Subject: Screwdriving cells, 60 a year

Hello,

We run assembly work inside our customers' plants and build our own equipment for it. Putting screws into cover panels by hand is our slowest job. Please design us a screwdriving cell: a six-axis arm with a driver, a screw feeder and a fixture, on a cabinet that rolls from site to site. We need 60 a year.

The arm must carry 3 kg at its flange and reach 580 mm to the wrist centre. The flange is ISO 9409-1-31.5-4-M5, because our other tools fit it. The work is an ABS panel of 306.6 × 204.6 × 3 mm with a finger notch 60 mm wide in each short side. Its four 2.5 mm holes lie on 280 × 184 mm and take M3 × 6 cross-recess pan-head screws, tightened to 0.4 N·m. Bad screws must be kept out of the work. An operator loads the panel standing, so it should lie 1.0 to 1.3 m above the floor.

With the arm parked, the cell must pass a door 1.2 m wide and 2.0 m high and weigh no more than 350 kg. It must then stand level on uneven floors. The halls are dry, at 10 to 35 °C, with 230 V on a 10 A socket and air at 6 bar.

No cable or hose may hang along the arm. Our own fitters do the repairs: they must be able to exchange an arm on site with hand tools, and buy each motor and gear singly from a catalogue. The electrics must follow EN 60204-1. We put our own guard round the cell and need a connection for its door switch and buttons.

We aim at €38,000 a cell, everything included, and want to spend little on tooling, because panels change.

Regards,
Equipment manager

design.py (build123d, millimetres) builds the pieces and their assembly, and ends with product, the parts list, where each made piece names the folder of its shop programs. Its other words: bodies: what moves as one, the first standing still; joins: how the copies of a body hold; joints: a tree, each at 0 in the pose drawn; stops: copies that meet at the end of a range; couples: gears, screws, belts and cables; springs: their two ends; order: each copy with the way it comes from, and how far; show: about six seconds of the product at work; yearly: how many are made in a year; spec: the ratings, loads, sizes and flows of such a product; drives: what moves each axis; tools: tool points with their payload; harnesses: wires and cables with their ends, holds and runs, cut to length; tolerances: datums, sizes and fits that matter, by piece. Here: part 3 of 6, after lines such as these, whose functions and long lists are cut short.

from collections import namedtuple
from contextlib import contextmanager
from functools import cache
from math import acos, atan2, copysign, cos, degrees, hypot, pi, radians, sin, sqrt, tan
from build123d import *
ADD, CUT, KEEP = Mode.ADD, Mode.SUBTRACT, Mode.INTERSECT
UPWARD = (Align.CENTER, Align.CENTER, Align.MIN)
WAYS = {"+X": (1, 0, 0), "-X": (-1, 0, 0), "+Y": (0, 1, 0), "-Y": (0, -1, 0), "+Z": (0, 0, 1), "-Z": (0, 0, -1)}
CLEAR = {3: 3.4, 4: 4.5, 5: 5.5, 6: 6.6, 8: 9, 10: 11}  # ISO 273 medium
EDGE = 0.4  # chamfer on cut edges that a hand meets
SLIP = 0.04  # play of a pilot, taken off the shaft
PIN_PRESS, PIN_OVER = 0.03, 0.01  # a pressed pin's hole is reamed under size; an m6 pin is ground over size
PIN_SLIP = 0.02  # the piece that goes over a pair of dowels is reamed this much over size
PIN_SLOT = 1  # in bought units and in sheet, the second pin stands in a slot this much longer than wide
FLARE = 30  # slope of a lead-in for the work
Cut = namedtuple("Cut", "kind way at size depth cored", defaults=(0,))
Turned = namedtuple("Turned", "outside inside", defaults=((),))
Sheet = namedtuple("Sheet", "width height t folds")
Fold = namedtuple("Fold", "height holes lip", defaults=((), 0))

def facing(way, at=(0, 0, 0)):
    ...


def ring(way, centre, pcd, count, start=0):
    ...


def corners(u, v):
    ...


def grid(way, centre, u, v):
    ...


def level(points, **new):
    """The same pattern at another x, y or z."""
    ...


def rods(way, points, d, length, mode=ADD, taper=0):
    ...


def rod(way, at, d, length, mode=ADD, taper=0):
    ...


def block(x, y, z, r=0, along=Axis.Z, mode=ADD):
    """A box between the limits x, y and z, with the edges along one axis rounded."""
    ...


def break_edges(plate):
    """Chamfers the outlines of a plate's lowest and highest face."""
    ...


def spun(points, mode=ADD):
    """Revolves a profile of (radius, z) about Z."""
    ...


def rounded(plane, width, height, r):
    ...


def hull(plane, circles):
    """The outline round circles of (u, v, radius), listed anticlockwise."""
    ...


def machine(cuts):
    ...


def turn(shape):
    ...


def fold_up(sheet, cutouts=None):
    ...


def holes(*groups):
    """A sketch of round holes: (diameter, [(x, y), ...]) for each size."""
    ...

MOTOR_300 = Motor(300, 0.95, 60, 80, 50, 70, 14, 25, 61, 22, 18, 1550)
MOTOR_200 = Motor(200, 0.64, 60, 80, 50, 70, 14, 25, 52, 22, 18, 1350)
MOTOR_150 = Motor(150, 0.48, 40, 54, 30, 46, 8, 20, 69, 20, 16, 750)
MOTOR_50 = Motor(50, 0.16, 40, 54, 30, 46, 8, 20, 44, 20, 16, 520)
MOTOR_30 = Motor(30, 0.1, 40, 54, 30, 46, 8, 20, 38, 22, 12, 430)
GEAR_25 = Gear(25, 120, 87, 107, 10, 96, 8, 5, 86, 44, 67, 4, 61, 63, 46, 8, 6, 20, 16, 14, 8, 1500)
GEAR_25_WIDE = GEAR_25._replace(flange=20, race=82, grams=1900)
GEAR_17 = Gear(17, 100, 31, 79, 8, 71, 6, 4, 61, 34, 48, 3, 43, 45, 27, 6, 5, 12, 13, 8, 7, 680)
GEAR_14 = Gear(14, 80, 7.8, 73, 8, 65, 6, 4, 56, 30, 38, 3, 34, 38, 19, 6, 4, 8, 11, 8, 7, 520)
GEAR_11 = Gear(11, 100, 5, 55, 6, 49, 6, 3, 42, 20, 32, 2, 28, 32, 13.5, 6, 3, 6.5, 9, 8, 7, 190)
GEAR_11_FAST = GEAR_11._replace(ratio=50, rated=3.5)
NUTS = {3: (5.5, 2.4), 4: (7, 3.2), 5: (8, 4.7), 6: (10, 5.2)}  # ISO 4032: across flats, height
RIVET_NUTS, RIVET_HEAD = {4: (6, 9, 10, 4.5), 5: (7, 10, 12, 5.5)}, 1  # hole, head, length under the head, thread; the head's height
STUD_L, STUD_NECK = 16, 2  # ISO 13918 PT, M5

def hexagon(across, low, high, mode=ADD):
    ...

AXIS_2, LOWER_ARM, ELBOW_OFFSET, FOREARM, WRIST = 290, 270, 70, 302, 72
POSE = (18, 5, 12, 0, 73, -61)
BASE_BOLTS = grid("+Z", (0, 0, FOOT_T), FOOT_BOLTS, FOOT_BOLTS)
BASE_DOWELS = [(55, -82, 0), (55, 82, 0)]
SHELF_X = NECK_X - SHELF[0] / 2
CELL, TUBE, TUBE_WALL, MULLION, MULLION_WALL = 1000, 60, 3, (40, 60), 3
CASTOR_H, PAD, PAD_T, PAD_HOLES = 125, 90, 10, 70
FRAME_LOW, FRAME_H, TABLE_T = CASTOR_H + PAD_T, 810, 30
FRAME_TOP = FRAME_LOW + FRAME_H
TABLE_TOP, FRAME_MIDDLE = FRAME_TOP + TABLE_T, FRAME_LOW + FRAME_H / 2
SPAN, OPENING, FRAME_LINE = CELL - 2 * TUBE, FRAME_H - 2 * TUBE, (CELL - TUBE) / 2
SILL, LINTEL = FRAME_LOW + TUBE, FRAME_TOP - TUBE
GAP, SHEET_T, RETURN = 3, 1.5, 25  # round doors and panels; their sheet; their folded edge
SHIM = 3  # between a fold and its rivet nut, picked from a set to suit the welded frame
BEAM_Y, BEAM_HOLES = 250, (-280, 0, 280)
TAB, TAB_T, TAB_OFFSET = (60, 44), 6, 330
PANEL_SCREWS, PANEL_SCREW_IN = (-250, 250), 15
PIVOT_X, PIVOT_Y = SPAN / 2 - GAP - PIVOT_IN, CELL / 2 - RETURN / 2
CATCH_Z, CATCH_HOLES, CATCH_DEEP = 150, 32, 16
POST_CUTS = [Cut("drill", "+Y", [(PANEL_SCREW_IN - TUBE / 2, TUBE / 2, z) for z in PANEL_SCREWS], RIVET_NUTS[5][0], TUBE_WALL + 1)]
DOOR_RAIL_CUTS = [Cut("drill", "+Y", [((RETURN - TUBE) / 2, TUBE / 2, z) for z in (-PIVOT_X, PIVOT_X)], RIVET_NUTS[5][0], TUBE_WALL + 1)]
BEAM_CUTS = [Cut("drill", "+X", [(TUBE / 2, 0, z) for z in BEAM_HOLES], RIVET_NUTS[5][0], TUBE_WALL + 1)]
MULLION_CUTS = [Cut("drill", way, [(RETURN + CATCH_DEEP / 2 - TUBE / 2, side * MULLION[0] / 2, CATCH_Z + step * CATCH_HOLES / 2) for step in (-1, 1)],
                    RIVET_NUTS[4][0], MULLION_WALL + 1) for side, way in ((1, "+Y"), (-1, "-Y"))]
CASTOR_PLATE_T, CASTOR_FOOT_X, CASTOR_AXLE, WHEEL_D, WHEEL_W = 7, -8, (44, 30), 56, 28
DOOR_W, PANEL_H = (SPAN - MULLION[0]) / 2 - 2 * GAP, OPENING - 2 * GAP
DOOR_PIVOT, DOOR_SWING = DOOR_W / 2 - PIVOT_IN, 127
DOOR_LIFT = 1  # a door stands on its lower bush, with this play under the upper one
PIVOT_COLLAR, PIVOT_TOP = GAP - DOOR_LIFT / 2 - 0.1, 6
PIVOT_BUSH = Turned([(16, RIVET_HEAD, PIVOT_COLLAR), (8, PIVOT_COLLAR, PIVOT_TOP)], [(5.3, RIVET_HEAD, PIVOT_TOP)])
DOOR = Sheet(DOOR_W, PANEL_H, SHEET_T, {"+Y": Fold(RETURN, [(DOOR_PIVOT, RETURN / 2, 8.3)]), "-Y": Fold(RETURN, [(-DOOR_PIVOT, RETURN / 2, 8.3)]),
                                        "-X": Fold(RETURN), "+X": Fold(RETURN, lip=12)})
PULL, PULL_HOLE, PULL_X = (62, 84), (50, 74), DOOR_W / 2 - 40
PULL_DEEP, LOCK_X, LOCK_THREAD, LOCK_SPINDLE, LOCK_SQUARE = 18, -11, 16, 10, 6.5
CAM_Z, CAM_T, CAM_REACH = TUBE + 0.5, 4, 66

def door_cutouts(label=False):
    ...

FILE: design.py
def make_label_door():
    with BuildPart() as door:
        fold_up(DOOR, door_cutouts(label=True))
    return door.part


def make_pivot_bush():
    with BuildPart() as bush:
        turn(PIVOT_BUSH)
    return bush.part


def make_door_pull():
    width, height = PULL_HOLE
    with BuildPart() as pull:
        extrude(rounded(Plane.XY, *PULL, 6), -3)
        chamfer(pull.faces().sort_by(Axis.Z)[0].edges(), 1.5)
        extrude(rounded(Plane.XY, width - 0.4, height - 0.4, 3), PULL_DEEP)
        block((-12, 12), (-height / 2 - 0.5, height / 2 + 0.5), (SHEET_T + 0.1, 3))  # barbs
        extrude(rounded(Plane.XY.offset(-3), width - 4, height - 4, 3), PULL_DEEP + 1, mode=CUT)
        block((0, width / 2), (2 - height / 2, height / 2 - 2), (-3, 0))  # finger lip
        rod("+Z", (LOCK_X, 0, PULL_DEEP - 8), LOCK_THREAD, CAM_Z - 0.1 - PULL_DEEP + 8)  # barrel
        rod("+Z", (LOCK_X, 0, 0), LOCK_SPINDLE + 3.1, PULL_DEEP, CUT)
        rod("+Z", (LOCK_X, 0, 0), LOCK_SPINDLE + 0.1, CAM_Z, CUT)
    return pull.part


def make_lock_spindle():
    with BuildPart() as spindle:
        turn(Turned([(5, PULL_DEEP - 8, PULL_DEEP - 2), (LOCK_SPINDLE + 3, PULL_DEEP - 2, PULL_DEEP), (LOCK_SPINDLE, PULL_DEEP, CAM_Z)]))
        block((-4.5, 4.5), (-1, 1), (PULL_DEEP - 8, PULL_DEEP - 2))  # the two bits
        extrude(rounded(Plane.XY.offset(CAM_Z), LOCK_SQUARE, LOCK_SQUARE, 0.5), CAM_T - 0.2)
        rod("-Z", (0, 0, CAM_Z + CAM_T), 4, 10, CUT)
    return spindle.part


def make_lock_cam():
    with BuildPart() as cam:
        extrude(hull(Plane.XY.offset(CAM_Z), [(0, 0, 10), (CAM_REACH - 8, 0, 8)]), CAM_T)
        extrude(rounded(Plane.XY.offset(CAM_Z), LOCK_SQUARE + 0.1, LOCK_SQUARE + 0.1, 0.5), CAM_T, mode=CUT)
    return cam.part


def make_pull_stirrup():
    across, half = (LOCK_X - 12, LOCK_X + 12), PULL[1] / 2
    with BuildPart() as stirrup:  # the barrel's nut draws it against the inside of the door
        block(across, (-half, half), (SHEET_T, PULL_DEEP + 3))
        block(across, (2 - half, half - 2), (SHEET_T, PULL_DEEP + 1), mode=CUT)
        rod("+Z", (LOCK_X, 0, 0), LOCK_THREAD + 0.4, CAM_Z, CUT)
    return stirrup.part


def make_magnetic_catch():
    with BuildPart() as catch:
        block((-CATCH_DEEP / 2, CATCH_DEEP / 2), (-23, 23), (0, 4), 1)
        block((-CATCH_DEEP / 2, CATCH_DEEP / 2), (-11, 11), (0, 15), 1)
        rods("+Z", ring("+Z", (0, 0, 0), CATCH_HOLES, 2, 90), CLEAR[4], 4, CUT)
    return catch.part


# Side panels; places on them are (y, z) of the cell
SIDE_PANEL = Sheet(SPAN - 2 * (RIVET_HEAD + SHIM), PANEL_H, SHEET_T, {
    "+Y": Fold(RETURN), "-Y": Fold(RETURN), **{side: Fold(RETURN, [(z, PANEL_SCREW_IN, 6) for z in PANEL_SCREWS]) for side in ("+X", "-X")}})
SWITCH_RECESS_AT, SWITCH_RECESS = (-340, 520), (120, 280, 40)
AIR_RECESS_AT, AIR_RECESS = (80, 540), (280, 200, 80)
FAN_AT, FAN, FAN_T, FAN_HOLES, FAN_OPENING = (340, 540), 120, 25, 105, 116
ISOLATOR_Z, ISOLATOR_HOLES = 85, 48
AIR_INLET_Z, GUARD_SOCKET_Z, INLET_Z = 11, -42, -102
BUTTONS = {"Emergency stop": (-350, 800), "Start button": (-270, 800), "Reset button": (-350, 720), "Mode switch": (-270, 720),
           "Fault lamp": (-190, 800)}
PENDANT_AT, PENDANT_THREAD, VENTS_AT = (-310, 620), 30, (250, 360)
AIR_SET_AT, AIR_SET_PITCH, AIR_SET_OUT = (9, 46), 69, 42
AIR_SET_SCREWS = [(AIR_SET_AT[0] + side * AIR_SET_PITCH / 2, AIR_SET_AT[1], 0) for side in (-1, 1)]


def recess_box(size, side_holes=()):
    folds = {side: Fold(size[2]) for side in ("+Y", "-Y")}
    folds |= {side: Fold(size[2], [(way * along, up, d) for along, up, d in side_holes]) for side, way in (("+X", 1), ("-X", -1))}
    return Sheet(size[0] + 2 * SHEET_T, size[1] + 2 * SHEET_T, SHEET_T, folds)


SWITCH_BOX = recess_box(SWITCH_RECESS)
AIR_BOX = recess_box(AIR_RECESS, [(AIR_SET_AT[1], AIR_SET_OUT + 5, 44)])


def service_panel_cutouts():
    on_panel = lambda y, z: (-y, z - FRAME_MIDDLE)
    with BuildSketch() as cutouts:
        for at, size in ((SWITCH_RECESS_AT, SWITCH_RECESS), (AIR_RECESS_AT, AIR_RECESS)):
            with Locations(on_panel(*at)):
                RectangleRounded(*size[:2], 1)
        with Locations(on_panel(*FAN_AT)):
            Circle(FAN_OPENING / 2)
            with GridLocations(FAN_HOLES, FAN_HOLES, 2, 2):
                Circle(CLEAR[4] / 2)
    return cutouts.sketch


def make_service_panel():
    with BuildPart() as panel:
        fold_up(SIDE_PANEL, service_panel_cutouts())
    return panel.part


def button_panel_cutouts():
    with BuildSketch() as cutouts:
        with Locations(*[(y, z - FRAME_MIDDLE) for y, z in BUTTONS.values()]):
            Circle(22.4 / 2)  # IEC 60947-5-1
        add(holes((PENDANT_THREAD + 0.4, [(PENDANT_AT[0], PENDANT_AT[1] - FRAME_MIDDLE)])))
        with Locations((VENTS_AT[0], VENTS_AT[1] - FRAME_MIDDLE)), GridLocations(0, 14, 1, 10):
            SlotOverall(160, 6)
    return cutouts.sketch


def make_button_panel():
    with BuildPart() as panel:
        fold_up(SIDE_PANEL, button_panel_cutouts())
    return panel.part


def switch_recess_cutouts():
    return holes((12, [(0, ISOLATOR_Z)]), (CLEAR[4], grid("+Z", (0, ISOLATOR_Z, 0), ISOLATOR_HOLES, ISOLATOR_HOLES)),
                 (16.4, [(0, AIR_INLET_Z)]), (20.4, [(0, GUARD_SOCKET_Z)]), (30.4, [(0, INLET_Z)]))


def make_switch_recess():
    with BuildPart() as box:
        fold_up(SWITCH_BOX, switch_recess_cutouts())
    return box.part


def air_recess_cutouts():
    return holes((CLEAR[6], AIR_SET_SCREWS))


def make_air_recess():
    with BuildPart() as box:
        fold_up(AIR_BOX, air_recess_cutouts())
    return box.part


def make_air_set():
    """Filter, regulator and mist separator on two wall brackets; the wall is z = 0 and y is up."""
    with BuildPart() as unit:
        for k in (-1, 0, 1):
            block((k * AIR_SET_PITCH - 27, k * AIR_SET_PITCH + 27), (-20, 20), (AIR_SET_OUT - 27, AIR_SET_OUT + 27), 8, Axis.Y)
        rods("-Y", [(side * AIR_SET_PITCH, -20, AIR_SET_OUT) for side in (-1, 1)], 53, 86)
        fillet(unit.edges().filter_by(GeomType.CIRCLE).group_by(Axis.Y)[0], 10)
        for side in (-1, 1):
            rod("-Y", (side * AIR_SET_PITCH, -22, AIR_SET_OUT), 56, 12)  # the bowl's ring
            screw_heads("+Y", grid("+Y", (side * AIR_SET_PITCH, 20, AIR_SET_OUT), 38, 38))
        rod("-Y", (0, -20, AIR_SET_OUT), 34, 40, taper=3)
        rod("+Z", (0, 0, AIR_SET_OUT + 27), 36, 9)  # gauge
        for side in (-1, 1):
            block((side * 26, side * (AIR_SET_PITCH - 26)), (-16, 16), (0, AIR_SET_OUT + 18))
            rod("+Z", (side * AIR_SET_PITCH / 2, 0, 0), 6, 12, CUT)
        rod("+X", (-AIR_SET_PITCH - 41, 0, AIR_SET_OUT), 16, 2 * AIR_SET_PITCH + 82)  # G1/4 push-in fittings
        rod("+X", (-AIR_SET_PITCH - 41, 0, AIR_SET_OUT), 5, 2 * AIR_SET_PITCH + 82, CUT)
    return unit.part


def make_isolator_plate():
    with BuildPart() as plate:
        extrude(rounded(Plane.XY, 72, 72, 6), 12)
        rod("+Z", (0, 0, 12), 64, 6)
        rod("+Z", (0, 0, 12), 58, 6, CUT)
        Hole(4.05)
        rods("+Z", grid("+Z", (0, 0, 0), ISOLATOR_HOLES, ISOLATOR_HOLES), 4, 10, CUT)
    return plate.part


def make_isolator_knob():
    with BuildPart() as knob:
        rod("+Z", (0, 0, 12.1), 54, 5)
        block((-26, 26), (-6, 6), (17, 32), 4)
        rod("+Z", (0, 0, -10), 8, 23)
    return knob.part


def make_isolator_contacts():
    with BuildPart() as contacts:
        extrude(rounded(Plane.XY, 60, 60, 4), 4)
        block((-18, 18), (-30, 30), (0, 56), 3)
        rods("+Z", grid("+Z", (0, 0, 0), ISOLATOR_HOLES, ISOLATOR_HOLES), CLEAR[4], 4, CUT)
        rod("+Z", (0, 0, 0), 8.1, 10, CUT)
    return contacts.part


def make_fan_frame():
    with BuildPart() as frame:
        extrude(rounded(Plane.XY, FAN, FAN, 6), FAN_T)
        Hole(FAN_OPENING / 2)
        for z in (0, FAN_T - 2):  # finger guards
            for r in (26, 34, 42, 50):
                spun([(r, z), (r + 2, z), (r + 2, z + 2), (r, z + 2)])
            rod("+Z", (0, 0, z), 42, 2)
            with Locations((0, 0, z)), PolarLocations(38, 4, 45):
                Box(44, 3, 2, align=UPWARD)
        rod("+Z", (0, 0, 0), 4, FAN_T)
        rods("+Z", grid("+Z", (0, 0, 0), FAN_HOLES, FAN_HOLES), CLEAR[4], FAN_T, CUT)
    return frame.part


def make_fan_rotor():
    with BuildPart() as rotor:
        rod("+Z", (0, 0, 2.2), 42, FAN_T - 4.4)
        with Locations((0, 0, FAN_T / 2)), PolarLocations(35, 5):
            Box(40, 22, 1.5, rotation=(40, 0, 0))
        Hole(2.03)
    return rotor.part


BUTTON_TAIL = 44


def make_button(head_d, high):
    with BuildPart() as button:
        turn(Turned([(20, -BUTTON_TAIL, -12), (22, -12, 0), (29, 0, 6), (18, 6, high - 5), (head_d, high - 5, high)]))
    return button.part


def make_key_switch():
    with BuildPart() as switch:
        add(make_button(24, 16))
        block((-1, 1), (-4, 4), (8, 16), mode=CUT)
    return switch.part


def make_bridging_plug():
    with BuildPart() as plug:  # closes the pendant's stop channels while no pendant is plugged in
        turn(Turned([(PENDANT_THREAD + 4, 2.5, 26)]))
        rod("+Z", (0, 0, 2.5), PENDANT_THREAD - 1, 11, CUT)
    return plug.part


# Floor, electrical plate and what they carry
FLOOR_T, FLOOR_Z = 2, SILL + RIVET_HEAD
FLOOR_SCREWS = [(x, y, FLOOR_Z + FLOOR_T) for y in (-BEAM_Y, BEAM_Y) for x in BEAM_HOLES]
CONTROLLER, CONTROLLER_AT = (450, 445, 310), (-130, 190, FLOOR_Z + FLOOR_T)
CONTROLLER_SOCKETS = [(CONTROLLER[0] / 2 + 8, y, 240) for y in (-170, -100, -20, 50, -135, -200)]  # mains, inputs, motors, encoder link, safety, pendant
CONTROLLER_FEET = grid("+Z", (0, 0, 0), CONTROLLER[0] + 30, 380)
ELECTRIC_W, ELECTRIC_H, ELECTRIC_T, ELECTRIC_FOLD = 660, OPENING - FLOOR_T - 2 * RIVET_HEAD - SHIM, 2, 40
ELECTRIC_Y, ELECTRIC_Z = -BEAM_Y - ELECTRIC_FOLD / 2, FLOOR_Z + FLOOR_T + ELECTRIC_H / 2
ELECTRIC_PLATE = Sheet(ELECTRIC_W, ELECTRIC_H, ELECTRIC_T,
                       {side: Fold(ELECTRIC_FOLD, [(x, ELECTRIC_FOLD / 2, 6) for x in BEAM_HOLES]) for side in ("+Y", "-Y")})
DIN_Z, DIN_L, DIN_SCREWS, MODULE_H = 620, 600, (-290, -15, 290), 90
# On the rail: x, width, depth
MODULES = {"Earth terminals": (276, 24, 50), "Breaker": (245, 36, 70), "Driver contactor": (211, 22.5, 100), "Power supply": (165, 60, 110),
           "Terminal block": (70, 90, 50), "Safety relay": (-55, 54, 100), "Logic controller": (-140, 108, 75), "Driver controller": (-235, 70, 110)}
VALVES_AT, VALVES, VALVE_SCREWS = (200, 380), (110, 50, 60), (-62, 62)
DUMP_AT, DUMP, DUMP_SCREWS = (275, 540), (50, 50, 70), (-32, 32)
EARTH_AT, GROMMETS, GROMMET_HOLE = (300, 730), [(40, 780), (-110, 780), (205, 490)], 30
LUG_T, TOOTHED_WASHER = 1, (5.3, 10, 0.6)  # an earth wire's lug, and the DIN 6798 A washer on it
BOND_Z, DOOR_BOND_X = 840, PIVOT_X - 47  # the earth studs of plate, panels and doors; they stay uncoated
PLATE_BOND = (EARTH_AT[0], BOND_Z)
TIES = [(x, 490) for x in (-290, -190, -100, 5, 115, 290)] + [(x, 770) for x in (-180, 120, 210)] + [(-5, 720), (-35, 825), (-200, 825)]  # x, z


def floor_outline():
    with BuildSketch() as floor:
        RectangleRounded(SPAN - 4, SPAN - 4, 3)
        add(holes((6, FLOOR_SCREWS), (7, [tuple(Vector(CONTROLLER_AT) + Vector(p)) for p in CONTROLLER_FEET])), mode=CUT)
    return floor.sketch


def make_floor():
    with BuildPart() as floor:
        extrude(floor_outline(), FLOOR_T)
    return floor.part


def electrical_plate_cutouts():
    on_plate = lambda points: [(-x, z - ELECTRIC_Z) for x, z in points]
    fixings = [(x, DIN_Z) for x in DIN_SCREWS] + [(VALVES_AT[0] + x, VALVES_AT[1]) for x in VALVE_SCREWS] + [EARTH_AT, PLATE_BOND]
    fixings += [(DUMP_AT[0] + x, DUMP_AT[1]) for x in DUMP_SCREWS]
    with BuildSketch() as cutouts:
        add(holes((CLEAR[5], on_plate(fixings)), (GROMMET_HOLE, on_plate(GROMMETS))))
        with Locations(*on_plate(TIES)), GridLocations(0, 12, 1, 2):
            SlotOverall(10, 4)
    return cutouts.sketch


def make_electrical_plate():
    with BuildPart() as plate:
        fold_up(ELECTRIC_PLATE, electrical_plate_cutouts())
    return plate.part


def make_din_rail():
    with BuildPart() as rail:  # EN 60715, 35 x 7.5
        ends = (-DIN_L / 2, DIN_L / 2)
        block(ends, (-13.5, 13.5), (0, 7.5))
        block(ends, (-17.5, 17.5), (6.5, 7.5))
        block(ends, (-12.5, 12.5), (1, 7.5), mode=CUT)
        rods("+Z", [(x, 0, 0) for x in DIN_SCREWS], CLEAR[5], 1, CUT)
    return rail.part

def make_module(name):
    _, width, depth = MODULES[name]
    across = (-width / 2, width / 2)
    with BuildPart() as module:
        block(across, (-MODULE_H / 2, MODULE_H / 2), (5, depth - 12))
        block(across, (-23, 23), (depth - 12, depth))
        block(across, (-17.5, 17.5), (6.5, 7.5), mode=CUT)
        block(across, (-17, 17), (5, 6.5), mode=CUT)
    return module.part


def make_valve_island():
    width, height, depth = VALVES
    with BuildPart() as island:
        block((-width / 2 - 14, width / 2 + 14), (-10, 10), (0, 4), 3)
        block((-width / 2, width / 2), (-height / 2, height / 2), (0, 28))
        for x in (-36, 0, 36):
            block((x - 14, x + 14), (-height / 2, height / 2), (28, depth), 2)
        rod("-Y", (-36, -height / 2, 40), 20, 35)  # regulator of the lowering line
        rods("+Z", [(x, 0, 0) for x in VALVE_SCREWS], CLEAR[5], 4, CUT)
    return island.part


def make_dump_valve():
    width, height, depth = DUMP
    with BuildPart() as valve:
        block((-width / 2 - 14, width / 2 + 14), (-10, 10), (0, 4), 3)
        block((-width / 2, width / 2), (-height / 2, height / 2), (0, depth), 3)
        rod("+Y", (0, height / 2, 20), 20, 45)  # silencer
        rods("+Z", [(x, 0, 0) for x in DUMP_SCREWS], CLEAR[5], 4, CUT)
    return valve.part


def make_controller():
    width, depth, height = CONTROLLER
    with BuildPart() as case:
        block((-width / 2, width / 2), (-depth / 2, depth / 2), (10, height), 6, Axis.Y)
        for _, y, _ in CONTROLLER_FEET[1:3]:
            block((-width / 2 - 28, width / 2 + 28), (y - 15, y + 15), (0, 10))
        rods("+Z", CONTROLLER_FEET, CLEAR[6], 10, CUT)
        rods("-X", CONTROLLER_SOCKETS, 18, 8)
        extrude(rounded(facing("-X", CONTROLLER_SOCKETS[2]), 73, 43, 5), 8)
        with Locations((100, depth / 2, 160)), Locations(*[(0, 0, 16 * k) for k in range(-5, 6)]):
            Box(160, 6, 6, mode=CUT)
    return case.part


def make_grommet(hole, t):
    with BuildPart() as grommet:  # its rear lip is narrower than the front one, and folds to pass
        turn(Turned([(hole + 1.2, -t - 2, -t), (hole, -t, 0), (hole + 6, 0, 2)], [(hole - 6, -t - 2, 2)]))
    return grommet.part


def make_table_bush(hole):
    with BuildPart() as bush:
        turn(Turned([(hole + 0.1, -TABLE_T, 0), (hole + 4, 0, 1.5)], [(hole - 3, -TABLE_T, 1.5)]))
    return bush.part


# ---------------------------------------------------------------------------------------------- on the table
# Heights count from the table's top.

ARM_AT, ADAPTER, ADAPTER_T = (165, 185), (270, 220), 20
ADAPTER_SCREWS = grid("+Z", (0, 0, ADAPTER_T), 204, 184)
ADAPTER_DOWELS = [(-x, y, ADAPTER_T) for x, y, _ in BASE_DOWELS]  # each hole takes the base's dowel above and the table's below
# The arm's leads pass a bush in a notch of the adapter, and are tied to a bracket under it; their plugs pass the bush
CABLE_EXIT, EXIT_AT = 56, (ARM_AT[0] - SHELF_X, ARM_AT[1], 0)
LEAD_TIE, BRACKET_SCREWS = 62, [(0, y, 0) for y in (-16, 16)]
LEAD_BRACKET = Sheet(30, 50, SHEET_T, {"+X": Fold(LEAD_TIE + 12, [(y, LEAD_TIE, (4, 10, 1.5)) for y in (-10, 10)])})
BRACKET_AT = (EXIT_AT[0] - (CABLE_EXIT + LEAD_BRACKET.width) / 2, ARM_AT[1])
ADAPTER_CUTS = [Cut("drill", "+Z", ADAPTER_SCREWS, CLEAR[10], ADAPTER_T + 0.5),
                Cut("counterbore", "+Z", ADAPTER_SCREWS, 18, 11),
                Cut("tap", "+Z", level(BASE_BOLTS, z=ADAPTER_T), 10, ADAPTER_T + 3),
                Cut("ream", "+Z", ADAPTER_DOWELS, 6, ADAPTER_T + 0.5)]

FIXTURE_AT, FIXTURE_POSTS, FIXTURE_POST_D, FIXTURE_H = (0, -203), (320, 170), 20, 100
FIXTURE_PLATE, FIXTURE_T, REST = (350, 200), 10, (25, 30, 22)
NEST, NEST_R, NEST_T, NEST_RIM, NEST_DEEP, NOTCH = (335, 243), 6, 20, 14, 8, (30, 60, 10)
NEST_POCKET = (NEST[0] - 2 * NEST_RIM, NEST[1] - 2 * NEST_RIM, 10)
NEST_STEP, NEST_CORNER_HOLES = (3, 5), (NEST[0] - 22, NEST[1] - 22)  # width and depth of the step round the rim
FINGER_ROOM, NEST_FLARE = 10, 3  # the nest's notches run on under the panel; depth of the rim's lead-in
NEST_Z, PANEL_T = FIXTURE_H + FIXTURE_T + REST[2], 3
LIFT, LIFT_TABLE, LIFT_STROKE, LIFT_RODS = (54, 160, 79), (36, 120, 12), 20, (-44, 0, 44)
LIFT_SCREWS, NEST_SCREWS = grid("+Z", (0, 0, 0), 36, 144), grid("+Z", (0, 0, 0), 20, 104)
LIFT_DOWELS, NEST_DOWELS = ring("+Z", (0, 0, 0), 136, 2, 90), ring("+Z", (0, 0, 0), 76, 2, 90)
NEST_DOWEL_DEEP = 7
LIFT_PORTS, LIFT_SWITCH = [(-LIFT[0] / 2, y, z) for y, z in ((-6, -66), (6, -42))], (LIFT[0] / 2 - 2, 25, -60)
G_EIGHTH, THROTTLE_OUTLET = (9.7, 0.907), (0, 15, 12)  # ISO 228: diameter, pitch; where the hose leaves a speed controller
NEST_SENSOR_AT, HOSE_HOLE, SENSOR_HOLE = (160, -37), (-41, -203), (70, -185)
LOCATORS = [(x, side * (NEST[1] / 2 - NEST_RIM - 3), NEST_T - NEST_DEEP) for x in (-120, 0, 120) for side in (-1, 1)]
PANEL_SIZE, PANEL_HOLES = (NEST[0] - 2 * NEST_RIM - 0.4, NEST[1] - 2 * NEST_RIM - 10.4), corners(280, 184)
HOLDER_PCD = 42
POST_HOLDER = Turned([(56, 0, 8), (28, 8, 40)], [(FIXTURE_POST_D + 0.05, 0, 40)])
POST_HOLDER_CUTS = [Cut("drill", "+Z", ring("+Z", (0, 0, 8), HOLDER_PCD, 2), CLEAR[5], 9), Cut("tap", "+Y", [(0, 14, 28)], 4, 6)]
POST_PILOT, POST_PILOT_L = 13, 6  # each post is located in the table and in the fixture plate
FIXTURE_POST = Turned([(POST_PILOT - SLIP, -POST_PILOT_L, 0), (FIXTURE_POST_D, 0, FIXTURE_H), (POST_PILOT - SLIP, FIXTURE_H, FIXTURE_H + POST_PILOT_L)])
FIXTURE_POST_CUTS = [Cut("tap", "+Z", [(0, 0, FIXTURE_H + POST_PILOT_L)], 8, 22)]
FIXTURE_PLATE_CUTS = [Cut("ream", "+Z", grid("+Z", (0, 0, FIXTURE_T), *FIXTURE_POSTS), POST_PILOT, FIXTURE_T + 0.5),
                      Cut("ream", "+Z", level(LIFT_DOWELS, z=FIXTURE_T), 6, FIXTURE_T + 0.5)]
REST_CUTS = [Cut("drill", "+Z", [(0, 0, REST[2])], CLEAR[8], REST[2]), Cut("counterbore", "+Z", [(0, 0, REST[2])], 15, 9)]
NEST_CUTS = [
    *[Cut(kind, "+Z", [(0, 0, NEST_T)], NEST_POCKET, depth) for kind, depth in (("recess", NEST_DEEP), ("flare", NEST_FLARE))],
    Cut("counterbore", "+Z", level(NEST_SCREWS, z=NEST_T - NEST_DEEP), 11, 6.5),
    Cut("ream", "+Z", LOCATORS, 4 - PIN_PRESS, 8),
    Cut("drill", "+Z", grid("+Z", (0, 0, NEST_T), *NEST_CORNER_HOLES), CLEAR[6], NEST_DEEP),
    Cut("drill", "+Z", [(*p, NEST_T - NEST_DEEP) for p in PANEL_HOLES], CLEAR[6], 5),
]
NEST_HOLES = [Cut("drill", "-Z", NEST_SCREWS, CLEAR[6], 7), Cut("dowel", "-Z", NEST_DOWELS, 5, NEST_DOWEL_DEEP)]

FEEDER_AT, FEEDER, FEEDER_STEP, STAND_H, STAND_T = (-260, 161), (126, 182, 144), (47, 82), 100, 2
STAND_SCREWS = [(0, y, STAND_T) for y in (-45, 45)]
STAND_DOWELS = [(-40, y, 0) for y in (-70, 70)]
STAND_SLOT = 6.2  # the dowel under the pick point fixes the stand; the other, in a slot of this width, keeps it from turning
STAND_CUTS = [Cut("ream", "-Z", STAND_DOWELS[:1], 6, STAND_T + 1)]
FEEDER_EARS = [(-FEEDER[0] / 2 - 10, y, 0) for y in (-30, 60)]
FEEDER_STAND = Sheet(*FEEDER[:2], STAND_T, {side: Fold(STAND_H, [(0, 52, (length - 42, 66, 4))])
                                            for sides, length in ((("+Y", "-Y"), FEEDER[0]), (("+X", "-X"), FEEDER[1])) for side in sides})
FEEDER_SCREWS = [(-72, 14), (72, 14), (80, 50), (80, 130), (-34, 112)]  # of the cheeks: y, z
PICK_AT = (-8, -FEEDER[1] / 2 + 10, FEEDER_STEP[1] + 22)
BIN_AT, BIN, BIN_Z, BIN_WALL, BIN_FLOOR = (-276, 5), (93, 55, 57), 126, 2.5, 5
BIN_FOOT, BIN_FOOT_SHIFT, BIN_FOOT_T, BIN_LEG, BIN_POST_D = (124, 88), (-14, -12), 10, (10, 25), 28
BIN_LEGS, BIN_POST_AT = [(-38, -13), (32, -13)], (-10, 0)
BIN_FOOT_SCREWS = [(-62, -42), (-62, 18), (34, -44)]
STRIPPER, STRIPPER_T = (26, 55), 2
STRIPPER_X = (BIN[0] - STRIPPER[0]) / 2
STRIPPER_SCREWS = [(BIN[0] / 2 - 6, y, BIN[2]) for y in (-21, 21)]
BIN_POST_CUTS = [Cut("tap", "-Z", [(0, 0, 0)], 5, 13)]
BIN_LEG_CUTS = [Cut("dowel", "+Z", [(0, 0, BIN_Z - BIN_FOOT_T)], 5, 7), *BIN_POST_CUTS]  # the bin lifts off two pins
BIN_FOOT_CUTS = [Cut("drill", "-Z", [(*p, 0) for p in (*BIN_LEGS, BIN_POST_AT, *BIN_FOOT_SCREWS)], CLEAR[5], BIN_FOOT_T + 0.5),
                 Cut("counterbore", "-Z", [(*p, 0) for p in (*BIN_LEGS, BIN_POST_AT)], 10, 5.5)]


def on_table(at, points):
    return [(at[0] + p[0], at[1] + p[1], 0) for p in points]


TABLE_EARTH = (-40, -330, -TABLE_T)
TAB_IN = SPAN / 2 - TAB[1] / 2
TAB_PLACES = [Rot(0, 0, 90 * k) * Pos(side * TAB_OFFSET, -TAB_IN) for k in range(4) for side in (-1, 1)]
HOLDER_SCREWS = [p for post in corners(*FIXTURE_POSTS) for p in ring("+Z", (*post, 0), HOLDER_PCD, 2, -45)]
TABLE_CUTS = [
    Cut("tap", "+Z", on_table(ARM_AT, ADAPTER_SCREWS), 10, 20),
    Cut("tap", "+Z", on_table(FIXTURE_AT, HOLDER_SCREWS) + on_table(FEEDER_AT, STAND_SCREWS) + on_table(BIN_AT, BIN_FOOT_SCREWS), 5, 13),
    Cut("tap", "-Z", [(*tuple(place.position)[:2], -TABLE_T) for place in TAB_PLACES], 8, 20),
    Cut("dowel", "+Z", on_table(ARM_AT, ADAPTER_DOWELS), 6 + PIN_SLIP, 10),
    Cut("dowel", "+Z", on_table(FEEDER_AT, STAND_DOWELS), 6, 9),
    Cut("tap", "-Z", level(on_table(BRACKET_AT, BRACKET_SCREWS), z=-TABLE_T), 4, 10),
    Cut("tap", "-Z", [TABLE_EARTH], 5, 13),
]
FEEDER_HOLE = (FEEDER_AT[0] - 20, FEEDER_AT[1] + FEEDER[1] / 2 + 48)
TABLE_HOLES, TABLE_HOLE = [(*at, 0) for at in (HOSE_HOLE, SENSOR_HOLE, FEEDER_HOLE)], 24
TABLE_BORES = [Cut("pocket", "+Z", TABLE_HOLES, TABLE_HOLE, TABLE_T + 0.5), Cut("pocket", "+Z", [EXIT_AT], CABLE_EXIT, TABLE_T + 0.5),
               Cut("pocket", "+Z", on_table(FIXTURE_AT, corners(*FIXTURE_POSTS)), POST_PILOT, POST_PILOT_L + 1)]


def table_outline():
    return rounded(Plane.XY.offset(-TABLE_T), CELL, CELL, 4)


def make_table():
    with BuildPart() as table:
        extrude(table_outline(), TABLE_T)
        break_edges(table)
        machine(TABLE_BORES + TABLE_CUTS)
    return table.part


def lead_bracket_cutouts():
    return holes((CLEAR[4], BRACKET_SCREWS))


def make_lead_bracket():
    with BuildPart() as bracket:
        fold_up(LEAD_BRACKET, lead_bracket_cutouts())
    return bracket.part


def adapter_plate_outline():
    with BuildSketch() as plate:
        RectangleRounded(*ADAPTER, 22)
        with Locations((ADAPTER[0] / 2, 0)):
            SlotCenterToCenter(ADAPTER[0] + 2 * SHELF_X, CABLE_EXIT + 10, mode=CUT)
    return plate.sketch


def make_adapter_plate():
    with BuildPart() as plate:
        extrude(adapter_plate_outline(), ADAPTER_T)
        break_edges(plate)
        machine(ADAPTER_CUTS)
    return plate.part


def make_post_holder():
    with BuildPart() as holder:
        turn(POST_HOLDER)
        machine(POST_HOLDER_CUTS)
    return holder.part


def make_fixture_post():
    with BuildPart() as post:
        turn(FIXTURE_POST)
        machine(FIXTURE_POST_CUTS)
    return post.part


def fixture_plate_outline():
    with BuildSketch() as plate:
        RectangleRounded(*FIXTURE_PLATE, 6)
        RectangleRounded(LIFT_TABLE[0] + 2, LIFT_TABLE[1] + 2, 4, mode=CUT)
        add(holes((CLEAR[8], LIFT_SCREWS), (12.5, [NEST_SENSOR_AT])), mode=CUT)
    return plate.sketch


def make_fixture_plate():
    with BuildPart() as plate:
        extrude(fixture_plate_outline(), FIXTURE_T)
        break_edges(plate)
        machine(FIXTURE_PLATE_CUTS)
    return plate.part


def make_nest_rest():
    with BuildPart() as rest:
        Box(*REST, align=UPWARD)
        machine(REST_CUTS)
    return rest.part


def notched(width, height, r, deeper=0):
    with BuildSketch() as outline:
        RectangleRounded(width, height, r)
        with GridLocations(NEST[0], 0, 2, 1):
            RectangleRounded(2 * (NOTCH[0] + deeper), *NOTCH[1:], mode=CUT)
    return outline.sketch


def nest_outline():
    return notched(*NEST, NEST_R, FINGER_ROOM)


def nest_rim_outline():
    return rounded(Plane.XY, *(size - 2 * NEST_STEP[0] for size in NEST), NEST_R)


def nest_step_outline():
    return rounded(Plane.XY, *NEST, NEST_R)


def nest_mouth(below=0):
    """The top of the rim's lead-in, or the line at 45 degrees below it."""
    (length, width, r), spread = NEST_POCKET, NEST_FLARE * tan(radians(FLARE)) - below
    return rounded(Plane.XY.offset(NEST_T - below), length + 2 * spread, width + 2 * spread, r + spread)


def make_nest():
    with BuildPart() as nest:
        extrude(nest_step_outline(), NEST_T - NEST_STEP[1])
        chamfer(nest.edges().group_by(Axis.Z)[-1], EDGE)
        extrude(nest_rim_outline(), NEST_T)
        extrude(nest_outline(), NEST_T, mode=KEEP)
        break_edges(nest)
        machine(NEST_CUTS + NEST_HOLES)
        extrude(Pos(0, 0, -EDGE) * nest_mouth(1), 2, taper=-45, mode=CUT)  # breaks the edge of the mouth
    return nest.part


def make_work_panel():
    with BuildPart() as panel:
        extrude(notched(*PANEL_SIZE, 10), PANEL_T)
        extrude(holes((2.5, PANEL_HOLES)), PANEL_T, mode=CUT)
        machine([Cut("countersink", "+Z", [(*p, PANEL_T) for p in PANEL_HOLES], 3.7, 0.6)])  # leads the screw in
    return panel.part


def make_locating_pin():
    with BuildPart() as pin:
        spun([(0, -8), (1.7, -8), (2, -7.7), (2, PANEL_T), (1.4, PANEL_T + 2.5), (0.2, NEST_DEEP), (0, NEST_DEEP)])
    return pin.part


def pin_holes(points, d, depth):
    """A guided cylinder comes with one round and one slotted H7 pin hole in each mounting face"""
    rod("-Z", points[0], d, depth, CUT)
    machine([Cut("keyway", "+Z", points[1:], (d, d + PIN_SLOT), depth)])


def make_lift_body():
    width, length, high = LIFT
    with BuildPart() as body:
        block((-width / 2, width / 2), (-length / 2, length / 2), (-high, 0), 4)
        for x, y in [(0, -length / 2), (0, length / 2), *corners(width, 110), *corners(width, 50)]:  # sensor grooves
            block((x - 4, x + 4), (y - 4, y + 4), (-high, 0), mode=CUT)
        rods("-Z", [(0, y, 0) for y in LIFT_RODS], 16.06, high - 4, CUT)
        rod("+Z", (0, 0, 4 - high), 40.06, 10 + LIFT_STROKE, CUT)
        rods("-Z", LIFT_SCREWS, 8, 14, CUT)
        pin_holes(LIFT_DOWELS, 6 + PIN_OVER, 8)
        rods("+X", LIFT_PORTS, G_EIGHTH[0], 6.5, CUT)
    return body.part


def make_lift_switch():
    with BuildPart() as switch:
        block((-2, 2), (-4, 4), (0, 22))
    return switch.part


def make_speed_controller():
    _, reach, out = THROTTLE_OUTLET
    with BuildPart() as valve:
        turn(Turned([(G_EIGHTH[0], -5, 0), (13, 0, 19), (5, 19, 23), (9, 23, 28)]))
        hexagon(14, 0, 4)
        rod("+Y", (0, 0, out), 9, reach)
        rod("+Y", (0, 0, out), 2.5, reach, CUT)
        rod("-Z", (0, 0, out + 2), 3, out + 7, CUT)
    return valve.part


def make_lift_table():
    width, length, t = LIFT_TABLE
    top, low = NEST_Z - FIXTURE_H, 4 - LIFT[2]
    with BuildPart() as table:
        block((-width / 2, width / 2), (-length / 2, length / 2), (top - t, top), 4)
        rods("+Z", [(0, y, low) for y in LIFT_RODS], 16, top - t - low)
        rod("+Z", (0, 0, low), 40, 10)  # piston
        rods("-Z", level(NEST_SCREWS, z=top), 6, t, CUT)
        pin_holes(level(NEST_DOWELS, z=top), 5 + PIN_OVER, 6)
    return table.part


def make_nest_sensor():
    with BuildPart() as sensor:
        turn(Turned([(28, -41, 0), (12, 0, 30)]))
    return sensor.part


def feeder_stand_cutouts():
    with BuildSketch() as cutouts:
        add(holes((CLEAR[5], STAND_SCREWS)))
        with Locations(STAND_DOWELS[1]):
            SlotCenterToCenter(PIN_SLOT, STAND_SLOT, rotation=90)
    return cutouts.sketch


def make_feeder_stand():
    with BuildPart() as stand:
        fold_up(FEEDER_STAND, feeder_stand_cutouts())
        machine(STAND_CUTS)
    return stand.part


def feeder_shelf_outline():
    with BuildSketch() as shelf:
        with Locations((-10, 0)):
            RectangleRounded(FEEDER[0] + 20, FEEDER[1], 3)
        RectangleRounded(60, 130, 8, mode=CUT)
        add(holes((CLEAR[5], FEEDER_EARS)), mode=CUT)
    return shelf.sketch


def make_feeder_shelf():
    with BuildPart() as shelf:
        extrude(feeder_shelf_outline(), STAND_T)
    return shelf.part


def feeder_side(x):
    front, high, (step, low) = -FEEDER[1] / 2, FEEDER[2], FEEDER_STEP
    with BuildSketch(Plane.YZ.offset(x)) as side:
        Polygon((front, 0), (-front, 0), (-front, high), (front + step + 8, high), (front + step, high - 8), (front + step, low), (front, low), align=None)
    return side.sketch


def screw_heads(way, points, d=7, high=2.6):
    """A bought unit's own screws."""
    rods(way, points, d, high, taper=15)
    with BuildSketch(*[facing(way, p).offset(high) for p in points]) as sockets:
        RegularPolygon(d / 5, 6)
    extrude(sockets.sketch, -high / 2, mode=CUT)


def make_feeder_body():
    half, front, high, (step, low) = FEEDER[0] / 2 - 2, -FEEDER[1] / 2, FEEDER[2], FEEDER_STEP
    with BuildPart() as body:
        extrude(feeder_side(-half), 2 * half)
        block((4 - half, half - 4), (front + 68, -front - 28), (70, high), mode=CUT)  # hopper
        block((-8, 8), (front + 30, -front - 28), (60, low + 20))  # rail
        block((-1.4, 1.4), (front + 30, -front - 28), (low + 8, low + 20), mode=CUT)
        block((-22, 22), (front + step, front + 68), (low + 20, low + 38), mode=CUT)
        block((-30, 14), (front, front + 30), (low, low + 16), 3)  # escapement
        block((-54, -38), (front + 4, front + 28), (low, low + 26), 2)  # light barrier
        block((24, 40), (front + 4, front + 28), (low, low + 26), 2)
        block((-20, 20), (-front - 12, -front - 2), (high, high + 4), 2)  # hinge of the lid
        rod("-Y", (20, front, 22), 12, 5)
        block((36, 54), (front - 3, front), (8, 22))
        block((-26, 10), (front - 3, front), (30, low))  # cover of the disc's motor
        screw_heads("-Y", [(x, front + step, high - 20) for x in (-36, -12)] + [(46, front + step, low + 18)])
        screw_heads("+Z", [(x, front + 16, low + 26) for x in (-46, 32)])
        for side, way in ((1, "+X"), (-1, "-X")):
            screw_heads(way, [(side * half, y, z) for y, z in FEEDER_SCREWS])
        for x, y, _ in FEEDER_EARS:
            block((x - 8, -half), (y - 10, y + 10), (0, 3))
        rods("+Z", FEEDER_EARS, CLEAR[5], 3, CUT)
    return body.part


def make_feeder_cheek():
    with BuildPart() as cheek:
        extrude(feeder_side(0), 2)
        block((0, 2), (-FEEDER[1], FEEDER[1]), (0, 3), mode=CUT)
        rods("+X", [(0, y, z) for y, z in FEEDER_SCREWS], 7.5, 2, CUT)
    return cheek.part


def make_feeder_lid():
    with BuildPart() as lid:
        block((3 - FEEDER[0] / 2, FEEDER[0] / 2 - 3), (65 - FEEDER[1] / 2, FEEDER[1] / 2 - 25), (FEEDER[2], FEEDER[2] + 2), 3)
    return lid.part


def make_feeder_disc():
    with BuildPart() as disc:
        rod("+Z", (0, 0, 0), 28, 6)
        rods("+Z", ring("+Z", (0, 0, 0), 26, 4), 3, 6, CUT)
    return disc.part


def bin_foot_outline():
    return rounded(facing("+Z", (*BIN_FOOT_SHIFT, 0)), *BIN_FOOT, 5)


def make_bin_foot():
    with BuildPart() as foot:
        extrude(bin_foot_outline(), BIN_FOOT_T)
        machine(BIN_FOOT_CUTS)
    return foot.part


def make_bin_leg():
    with BuildPart() as leg:
        Box(*BIN_LEG, BIN_Z - BIN_FOOT_T, align=UPWARD)
        machine(BIN_LEG_CUTS)
    return leg.part


def make_bin_post():
    with BuildPart() as post:
        Cylinder(BIN_POST_D / 2, BIN_Z - BIN_FOOT_T, align=UPWARD)
        machine(BIN_POST_CUTS)
    return post.part


def make_reject_bin():
    width, depth, high = BIN
    with BuildPart() as box:
        extrude(rounded(Plane.XY, width, depth, 3), high)
        extrude(rounded(Plane.XY.offset(BIN_FLOOR), width - 2 * BIN_WALL, depth - 2 * BIN_WALL, 1), high, mode=CUT)
        rods("-Z", STRIPPER_SCREWS, 10, 10)
        rods("-Z", STRIPPER_SCREWS, 4, 8, CUT)  # for heat-set inserts
        machine([Cut("seat", "-Z", [(*p, 0) for p in BIN_LEGS], 5.4, BIN_FLOOR)])
    return box.part


def stripper_plate_outline():
    with BuildSketch() as plate:  # its notch takes the last millimetre of a bad screw and tips it out of the nozzle, which blows off meanwhile
        with Locations((STRIPPER_X, 0)):
            RectangleRounded(*STRIPPER, 3)
        with Locations((STRIPPER_X - STRIPPER[0] / 2, 0)):
            SlotOverall(16, 3.6, mode=CUT)
        add(holes((CLEAR[3], STRIPPER_SCREWS)), mode=CUT)
    return plate.sketch


def make_stripper_plate():
    with BuildPart() as plate:
        extrude(stripper_plate_outline(), STRIPPER_T)
    return plate.part


# ---------------------------------------------------------------------------------------------- places and order of assembly

places, bodies, joins, order = {}, {"frame": []}, [], []
bench = [order]  # the list of steps that is being written
bonds = {}  # for each earth wire, the copy at either end and a frame on the face under its lug, whose -y the wire follows


def one(name, body, place):
    """Places a copy of a piece on a body, and gives the copy's name."""
    places.setdefault(name, []).append(place)
    bodies.setdefault(body, []).append(f"{name}-{len(places[name])}")
    return bodies[body][-1]


def on(frame, way, at=(0, 0, 0), spin=0):
    return frame * facing(way, at).location * Rot(0, 0, spin)


def point(frame, at=(0, 0, 0)):
    return [round(v, 3) for v in (frame * Pos(*at)).position]


def toward(frame, way="+Z"):
    return [round(v, 6) for v in ((frame * Pos(*WAYS.get(way, way))).position - frame.position).normalized()]


def put(copies, frame=Pos(), way="+Z", travel=150, **more):
    step = {"put": [copies] if isinstance(copies, str) else copies}
    bench[-1].append(step | (more or {"from": toward(frame, way), "travel": travel}) if bench[-1] else step)
    return copies


def fit(name, body, place, way="+Z", travel=150):
    """Places one copy, which comes in along one of its own axes."""
    return put(one(name, body, place), place, way, travel)


def fit_all(name, body, frame, way, points, travel=60, **more):
    return put([one(name, body, on(frame, way, p)) for p in points], frame, way, travel, **more)


def shift(frame, move):
    return [round(v, 3) for v in (frame * Pos(*move)).position - frame.position]


@contextmanager
def aside(name, frame, way="+Z", travel=250, **more):
    """What is built on the bench first, and then comes in as one."""
    bench.append([])
    yield
    steps = bench.pop()
    bench[-1].append({"group": name, "steps": steps})
    put("@" + name, frame, way, travel, **more)


def join(how, first, *others):
    joins.extend([first, other, how] for other in others)


def upright(way, at):
    """A frame whose z points along way, and whose y points up."""
    return Plane(origin=at, x_dir=Vector(0, 0, 1).cross(Vector(WAYS[way])), z_dir=WAYS[way]).location


def bolt(screw, nut, frame, points, under):
    fit_all(screw, "frame", frame, "+Z", points)
    fit_all(nut, "frame", frame, "-Z", level(points, z=under), 20)


def lug_nuts(body, place):
    """One lug lies between two nuts, under a toothed washer. Gives the frame under the lug."""
    lug = place * Pos(0, 0, NUTS[5][1])
    fit("Earth nut", body, place, travel=30)
    fit("Toothed washer", body, lug * Pos(0, 0, LUG_T), travel=30)
    fit("Earth nut", body, lug * Pos(0, 0, LUG_T + TOOTHED_WASHER[2]), travel=30)
    return lug


def weld_stud(bond, host, body, place):
    stud = fit("Earth weld stud", body, place, travel=40)
    join("weld", host, stud)
    bonds.setdefault(bond, []).append((stud, lug_nuts(body, place * Pos(0, 0, STUD_NECK))))


def earth_screw(bond, lug):
    fit("Toothed washer", "frame", lug * Pos(0, 0, LUG_T))
    bonds[bond].append((fit("Earth screw", "frame", lug * Pos(0, 0, LUG_T + TOOTHED_WASHER[2])), lug))


WORLD, TABLE = Pos(), Pos(0, 0, TABLE_TOP)
SIDES = ((-1, "-"), (1, "+"))
RAIL_HEIGHTS = ((FRAME_LOW + TUBE / 2, 1), (FRAME_TOP - TUBE / 2, -1))  # and the way to the opening
SWITCH_WALL = on(WORLD, "+X", (CELL / 2 - SHEET_T - SWITCH_RECESS[2], *SWITCH_RECESS_AT))
AIR_WALL = on(WORLD, "+X", (CELL / 2 - SHEET_T - AIR_RECESS[2], *AIR_RECESS_AT))
AIR_SET = AIR_WALL * Pos(*AIR_SET_AT, SHEET_T)
ISOLATOR = SWITCH_WALL * Pos(0, ISOLATOR_Z, SHEET_T)
FAN_PLACE = upright("-X", (CELL / 2 - SHEET_T, *FAN_AT))
PENDANT_PLACE = upright("-X", (-CELL / 2, *PENDANT_AT))
ELECTRICS = upright("-Y", (0, ELECTRIC_Y, 0))
VALVE_PLACE, DUMP_PLACE = (upright("+Y", (x, ELECTRIC_Y + ELECTRIC_T, z)) for x, z in (VALVES_AT, DUMP_AT))
FIXTURE, FEEDER_FOOT, BIN_PLACE = TABLE * Pos(*FIXTURE_AT), TABLE * Pos(*FEEDER_AT), TABLE * Pos(*BIN_AT)
BRACKET_PLACE, LIFT_PLACE = on(TABLE, "-Z", (*BRACKET_AT, -TABLE_T)), FIXTURE * Pos(0, 0, FIXTURE_H)
FEEDER_PLACE = FEEDER_FOOT * Pos(0, 0, STAND_H + STAND_T)
DOORS = [(f"{front} {hand} door", x, y) for y, front in ((-1, "front"), (1, "rear")) for x, hand in ((-1, "left"), (1, "right"))]


def tube_place(at, inward, hole_side):
    return Plane(origin=at, x_dir=inward, z_dir=Vector(inward).cross(Vector(hole_side))).location


def weld_frame():
    """MIG fillet welds, in a jig."""
    posts, rails = {}, {}
    for x, sign in SIDES:
        if x > 0:
            for z, inward in RAIL_HEIGHTS:
                for y, _ in SIDES:
                    rails["door", y, z] = put(one("Door rail", "frame", tube_place((0, y * FRAME_LINE, z), (0, -y, 0), (0, 0, inward))), way="+X")
                    rails["beam", y, z] = put(one("Cross beam", "frame", tube_place((0, y * BEAM_Y, z), (0, 0, inward), (0, 1, 0))), way="+X")
        for y, _ in SIDES:
            place = tube_place((x * FRAME_LINE, y * FRAME_LINE, FRAME_MIDDLE), (-x, 0, 0), (0, -y, 0))
            posts[x, y] = put(one("Frame post", "frame", place), way=sign + "X")
        for z, _ in RAIL_HEIGHTS:
            rails["side", x, z] = put(one("Side rail", "frame", tube_place((x * FRAME_LINE, 0, z), (-x, 0, 0), (0, 0, 1))), way=sign + "X")
    for side, sign in SIDES:
        for z, _ in RAIL_HEIGHTS:
            join("weld", rails["door", side, z], posts[-1, side], posts[1, side])
            join("weld", rails["side", side, z], posts[side, -1], posts[side, 1], rails["beam", -1, z], rails["beam", 1, z])
        place = Plane(origin=(0, side * FRAME_LINE, FRAME_MIDDLE), x_dir=(0, -side, 0)).location
        join("weld", fit("Mullion", "frame", place, "-X"), *[rails["door", side, z] for z, _ in RAIL_HEIGHTS])
    for k, place in enumerate(TAB_PLACES):
        rail = (("door", -1), ("side", 1), ("door", 1), ("side", -1))[k // 2]
        join("weld", fit("Table tab", "frame", Pos(0, 0, FRAME_TOP - TAB_T) * place), rails[(*rail, RAIL_HEIGHTS[1][0])])
    for (x, y), post in posts.items():
        join("weld", fit("Castor pad", "frame", Pos(x * (CELL - PAD) / 2, y * (CELL - PAD) / 2, CASTOR_H), "-Z", 60), post)
    top = RAIL_HEIGHTS[1][0]
    for body, x, y in DOORS:
        weld_stud(body, rails["door", y, top], "frame", upright("-Y" if y > 0 else "+Y", (x * DOOR_BOND_X, y * SPAN / 2, top)))
    for bond, x in (("button panel", -1), ("service panel", 1)):
        weld_stud(bond, rails["side", x, top], "frame", upright("-X" if x > 0 else "+X", (x * SPAN / 2, 0, top)))
    for bond, x, spin in (("frame", EARTH_AT[0] - 70, 90), ("table", TABLE_EARTH[0] + 120, -90)):
        weld_stud(bond, rails["beam", -1, top], "frame", upright("-Y", (x, -BEAM_Y - TUBE / 2, top)) * Rot(0, 0, spin))
    weld_stud("arm", rails["beam", 1, top], "frame", upright("-Y", (EXIT_AT[0] + 60, BEAM_Y - TUBE / 2, top)))


def set_rivet_nuts():
    """Once the frame is coated."""
    for name, cuts, d in (("Frame post", POST_CUTS, 5), ("Door rail", DOOR_RAIL_CUTS, 5), ("Cross beam", BEAM_CUTS, 5), ("Mullion", MULLION_CUTS, 4)):
        for number, place in enumerate(places[name], 1):
            for cut in cuts:
                join("crimp", f"{name}-{number}", *fit_all(f"Rivet nut M{d}", "frame", place, cut.way, cut.at))


def fit_castors():
    for x, y in corners(CELL - PAD, CELL - PAD):
        place = Pos(x, y) * Rot(0, 0, 0 if x > 0 else 180)
        put([one(name, "frame", place) for name in ("Castor body", "Castor wheel")]
            + [one(name, "frame", place * Pos(CASTOR_FOOT_X, 0)) for name in ("Castor foot", "Castor thumb wheel")], way="-Z")
        heads = grid("+Z", (x, y, CASTOR_H - CASTOR_PLATE_T), PAD_HOLES, PAD_HOLES)
        for side, pair in ((-1, heads[:2]), (1, heads[2:])):
            fit_all("Screw M8x16", "frame", WORLD, "-Z", pair, path=[[0, 0, -17], [0, 40 * side, 0], [0, 0, -140]])


def fit_panel_part(name, nut, frame, t):
    """A socket or button, with its nut behind a sheet of thickness t."""
    part = fit(name, "frame", frame, travel=60)
    fit(nut, "frame", on(frame, "-Z", (0, 0, -t)), travel=60)
    return part


def fit_controls():
    fit("Floor", "frame", Pos(0, 0, FLOOR_Z), "+X", 1000)
    fit_all("Button screw M5x16", "frame", WORLD, "+Z", FLOOR_SCREWS[3:])
    fit("Robot controller", "frame", Pos(*CONTROLLER_AT), "-X", 700)
    bolt("Screw M6x20", "Nut M6", Pos(*CONTROLLER_AT), level(CONTROLLER_FEET, z=10), -FLOOR_T)
    with aside("electrical plate", WORLD, "+X", 900):
        fit("Electrical plate", "frame", upright("+Y", (0, ELECTRIC_Y, ELECTRIC_Z)))
        fit("DIN rail", "frame", ELECTRICS * Pos(0, DIN_Z))
        bolt("Button screw M5x12", "Nut M5", ELECTRICS, [(x, DIN_Z, 1) for x in DIN_SCREWS], -ELECTRIC_T)
        for name, place, screws in (("Valve island", VALVE_PLACE, VALVE_SCREWS), ("Dump valve", DUMP_PLACE, DUMP_SCREWS)):
            fit(name, "frame", place)
            bolt("Button screw M5x12", "Nut M5", place, [(x, 0, 4) for x in screws], -ELECTRIC_T)
        join("snap", "Electrical plate-1", *fit_all("Grommet", "frame", ELECTRICS, "+Z", [(*at, 0) for at in GROMMETS]))
        for at in (EARTH_AT, PLATE_BOND):
            stud = fit("Earth stud", "frame", on(ELECTRICS, "-Z", (*at, -ELECTRIC_T)))
            lug = lug_nuts("frame", ELECTRICS * Pos(*at))
        bonds["frame"].append((stud, lug * Rot(0, 0, 180)))
    for name, (x, _, _) in MODULES.items():
        join("snap", fit(name, "frame", ELECTRICS * Pos(x, DIN_Z), travel=350), "DIN rail-1")
    fit_all("Shim", "frame", WORLD, "-Z", level(FLOOR_SCREWS[:3], z=LINTEL - RIVET_HEAD), path=[[0, -60, 0], [60, 0, -20], [0, -250, 0]])
    for side, way in ((-1, "+Z"), (1, "-Z")):
        fit_all("Button screw M5x20", "frame", WORLD, way, level(FLOOR_SCREWS[:3], z=ELECTRIC_Z + side * (ELECTRIC_H / 2 - ELECTRIC_T)))

def close_cabinet():
    with aside("table", WORLD):
        fit("Table", "frame", TABLE)
        fit("Lead bracket", "frame", BRACKET_PLACE)
        fit_all("Screw M4x10", "frame", BRACKET_PLACE, "+Z", level(BRACKET_SCREWS, z=SHEET_T))
        join("press", "Table-1", *fit_all("Table bush", "frame", TABLE, "+Z", TABLE_HOLES), fit("Lead bush", "frame", TABLE * Pos(*EXIT_AT)))
        earth_screw("table", on(TABLE, "-Z", TABLE_EARTH, 90))
    for pair in zip(TAB_PLACES[::2], TAB_PLACES[1::2]):
        fit_all("Screw M8x20", "frame", WORLD, "-Z", [point(place, (0, 0, FRAME_TOP - TAB_T)) for place in pair],
                path=[[0, 0, -100], shift(pair[0], (0, -150, 0))])
    with aside("service panel", WORLD, "+X"):
        fit("Service panel", "frame", upright("-X", (CELL / 2, 0, FRAME_MIDDLE)))
        join("weld", "Service panel-1", fit("Switch recess", "frame", SWITCH_WALL, "-Z"), fit("Air recess", "frame", AIR_WALL, "-Z"))  # TIG stitches
        weld_stud("service panel", "Service panel-1", "frame", upright("-X", (CELL / 2 - SHEET_T, 0, BOND_Z)))
        put([one("Isolator plate", "frame", ISOLATOR), one("Isolator knob", "isolator knob", ISOLATOR)], ISOLATOR)
        fit("Isolator contacts", "frame", on(ISOLATOR, "-Z", (0, 0, -SHEET_T)))
        fit_all("Screw M4x14", "frame", ISOLATOR, "-Z", grid("+Z", (0, 0, -SHEET_T - 4), ISOLATOR_HOLES, ISOLATOR_HOLES))
        for name, nut, z in (("Air inlet", "Panel nut M16", AIR_INLET_Z), ("Signal socket", "Panel nut M20", GUARD_SOCKET_Z),
                             ("Mains inlet", "Panel nut M30", INLET_Z)):
            fit_panel_part(name, nut, SWITCH_WALL * Pos(0, z, SHEET_T), SHEET_T)
        fit("Air set", "frame", AIR_SET)
        fit_all("Button screw M6x12", "frame", AIR_WALL, "-Z", AIR_SET_SCREWS)
        put([one("Fan frame", "frame", FAN_PLACE), one("Fan rotor", "fan", FAN_PLACE)], FAN_PLACE)
        bolt("Button screw M4x35", "Nut M4", on(FAN_PLACE, "-Z"), grid("+Z", (0, 0, SHEET_T), FAN_HOLES, FAN_HOLES), -FAN_T)
    with aside("button panel", WORLD, "-X"):
        fit("Button panel", "frame", upright("+X", (-CELL / 2, 0, FRAME_MIDDLE)))
        weld_stud("button panel", "Button panel-1", "frame", upright("+X", (SHEET_T - CELL / 2, 0, BOND_Z)))
        for name, at in BUTTONS.items():
            fit_panel_part(name, "Panel nut M22", upright("-X", (-CELL / 2, *at)), SHEET_T)
        fit_panel_part("Pendant socket", f"Panel nut M{PENDANT_THREAD}", PENDANT_PLACE, SHEET_T)
        fit("Bridging plug", "frame", PENDANT_PLACE)
    for x, y in corners(2, 2):
        heads = [(x * (CELL / 2 - PANEL_SCREW_IN), y * (SIDE_PANEL.width / 2 - SHEET_T), FRAME_MIDDLE + z) for z in PANEL_SCREWS]
        fit_all("Shim", "frame", WORLD, "+Y" if y > 0 else "-Y", level(heads, y=y * SIDE_PANEL.width / 2), path=[[40 * x, 0, 0]])
        fit_all("Button screw M5x20", "frame", WORLD, "-Y" if y > 0 else "+Y", heads, path=[[0, -21 * y, 0], [-80 * x, 0, 0], [0, 150 * y, 0]])


def hang_doors():
    for body, x, y in DOORS:
        catch = upright("+X" if x > 0 else "-X", (x * (MULLION[0] / 2 + RIVET_HEAD), y * (CELL / 2 - RETURN - CATCH_DEEP / 2), FRAME_MIDDLE + CATCH_Z))
        fit("Magnetic catch", "frame", catch, travel=40)
        fit_all("Screw M4x16", "frame", catch, "+Z", ring("+Z", (0, 0, 4), CATCH_HOLES, 2, 90))
        place = Plane(origin=(x * (PIVOT_X - DOOR_PIVOT), y * CELL / 2, FRAME_MIDDLE - DOOR_LIFT / 2), x_dir=(-x, 0, 0), z_dir=(0, -y, 0)).location
        pivots = [on(WORLD, way, (x * PIVOT_X, y * PIVOT_Y, z)) for way, z in (("+Z", SILL), ("-Z", LINTEL))]
        pull, lock = place * Pos(PULL_X, 0), place * Pos(PULL_X + LOCK_X, 0) * Rot(0, 0, 90)  # the doors are hung unlocked
        with aside(body, place, "-Z"):
            door = fit("Label door" if (x, y) == (1, -1) else "Door", body, place)
            weld_stud(body, door, body, upright("-Y" if y > 0 else "+Y", (x * DOOR_BOND_X, y * (CELL / 2 - SHEET_T), BOND_Z)))
            join("snap", put([one("Door pull", body, pull), one("Lock spindle", f"{body} lock", lock)], pull, "-Z")[0], door)
            fit("Pull stirrup", body, pull)
            fit(f"Panel nut M{LOCK_THREAD}", body, lock * Pos(0, 0, PULL_DEEP + 3))
            fit("Lock cam", f"{body} lock", lock)
            fit("Washer M4", f"{body} lock", lock * Pos(0, 0, CAM_Z + CAM_T))
            fit("Screw M4x8", f"{body} lock", lock * Pos(0, 0, CAM_Z + CAM_T + 0.8))
            for pivot in pivots:
                fit("Pivot bush", "frame", pivot, "-Z")
        for pivot in pivots:
            fit("Button screw M5x20", "frame", pivot * Pos(0, 0, PIVOT_TOP), travel=30)  # with threadlocker


BASE = TABLE * Pos(*ARM_AT, ADAPTER_T) * Rot(0, 0, 180)
LINK_1 = BASE * Rot(0, 0, POSE[0])
LINK_2 = LINK_1 * Pos(0, 0, AXIS_2) * Rot(0, POSE[1], 0)
LINK_3 = LINK_2 * Pos(0, 0, LOWER_ARM) * Rot(0, POSE[2], 0)
LINK_4 = LINK_3 * Pos(FOREARM, 0, ELBOW_OFFSET) * Rot(POSE[3], 0, 0)
LINK_5 = LINK_4 * Rot(0, POSE[4], 0)
LINK_6 = LINK_5 * Rot(POSE[5], 0, 0)
AT_FLANGE = Plane(origin=(WRIST, 0, 0), x_dir=(0, 0, 1), z_dir=(-1, 0, 0)).location
TOOL, UNION = LINK_6 * AT_FLANGE, LINK_5 * AT_FLANGE
LINKS = ("frame", "shoulder", "lower arm", "elbow", "forearm", "tilt", "flange")
GEARS = (GEAR_25_WIDE, GEAR_25, GEAR_17, GEAR_14, GEAR_11, GEAR_11_FAST)
MOTORS = (MOTOR_200, MOTOR_300, MOTOR_150, MOTOR_50, MOTOR_50, MOTOR_30)
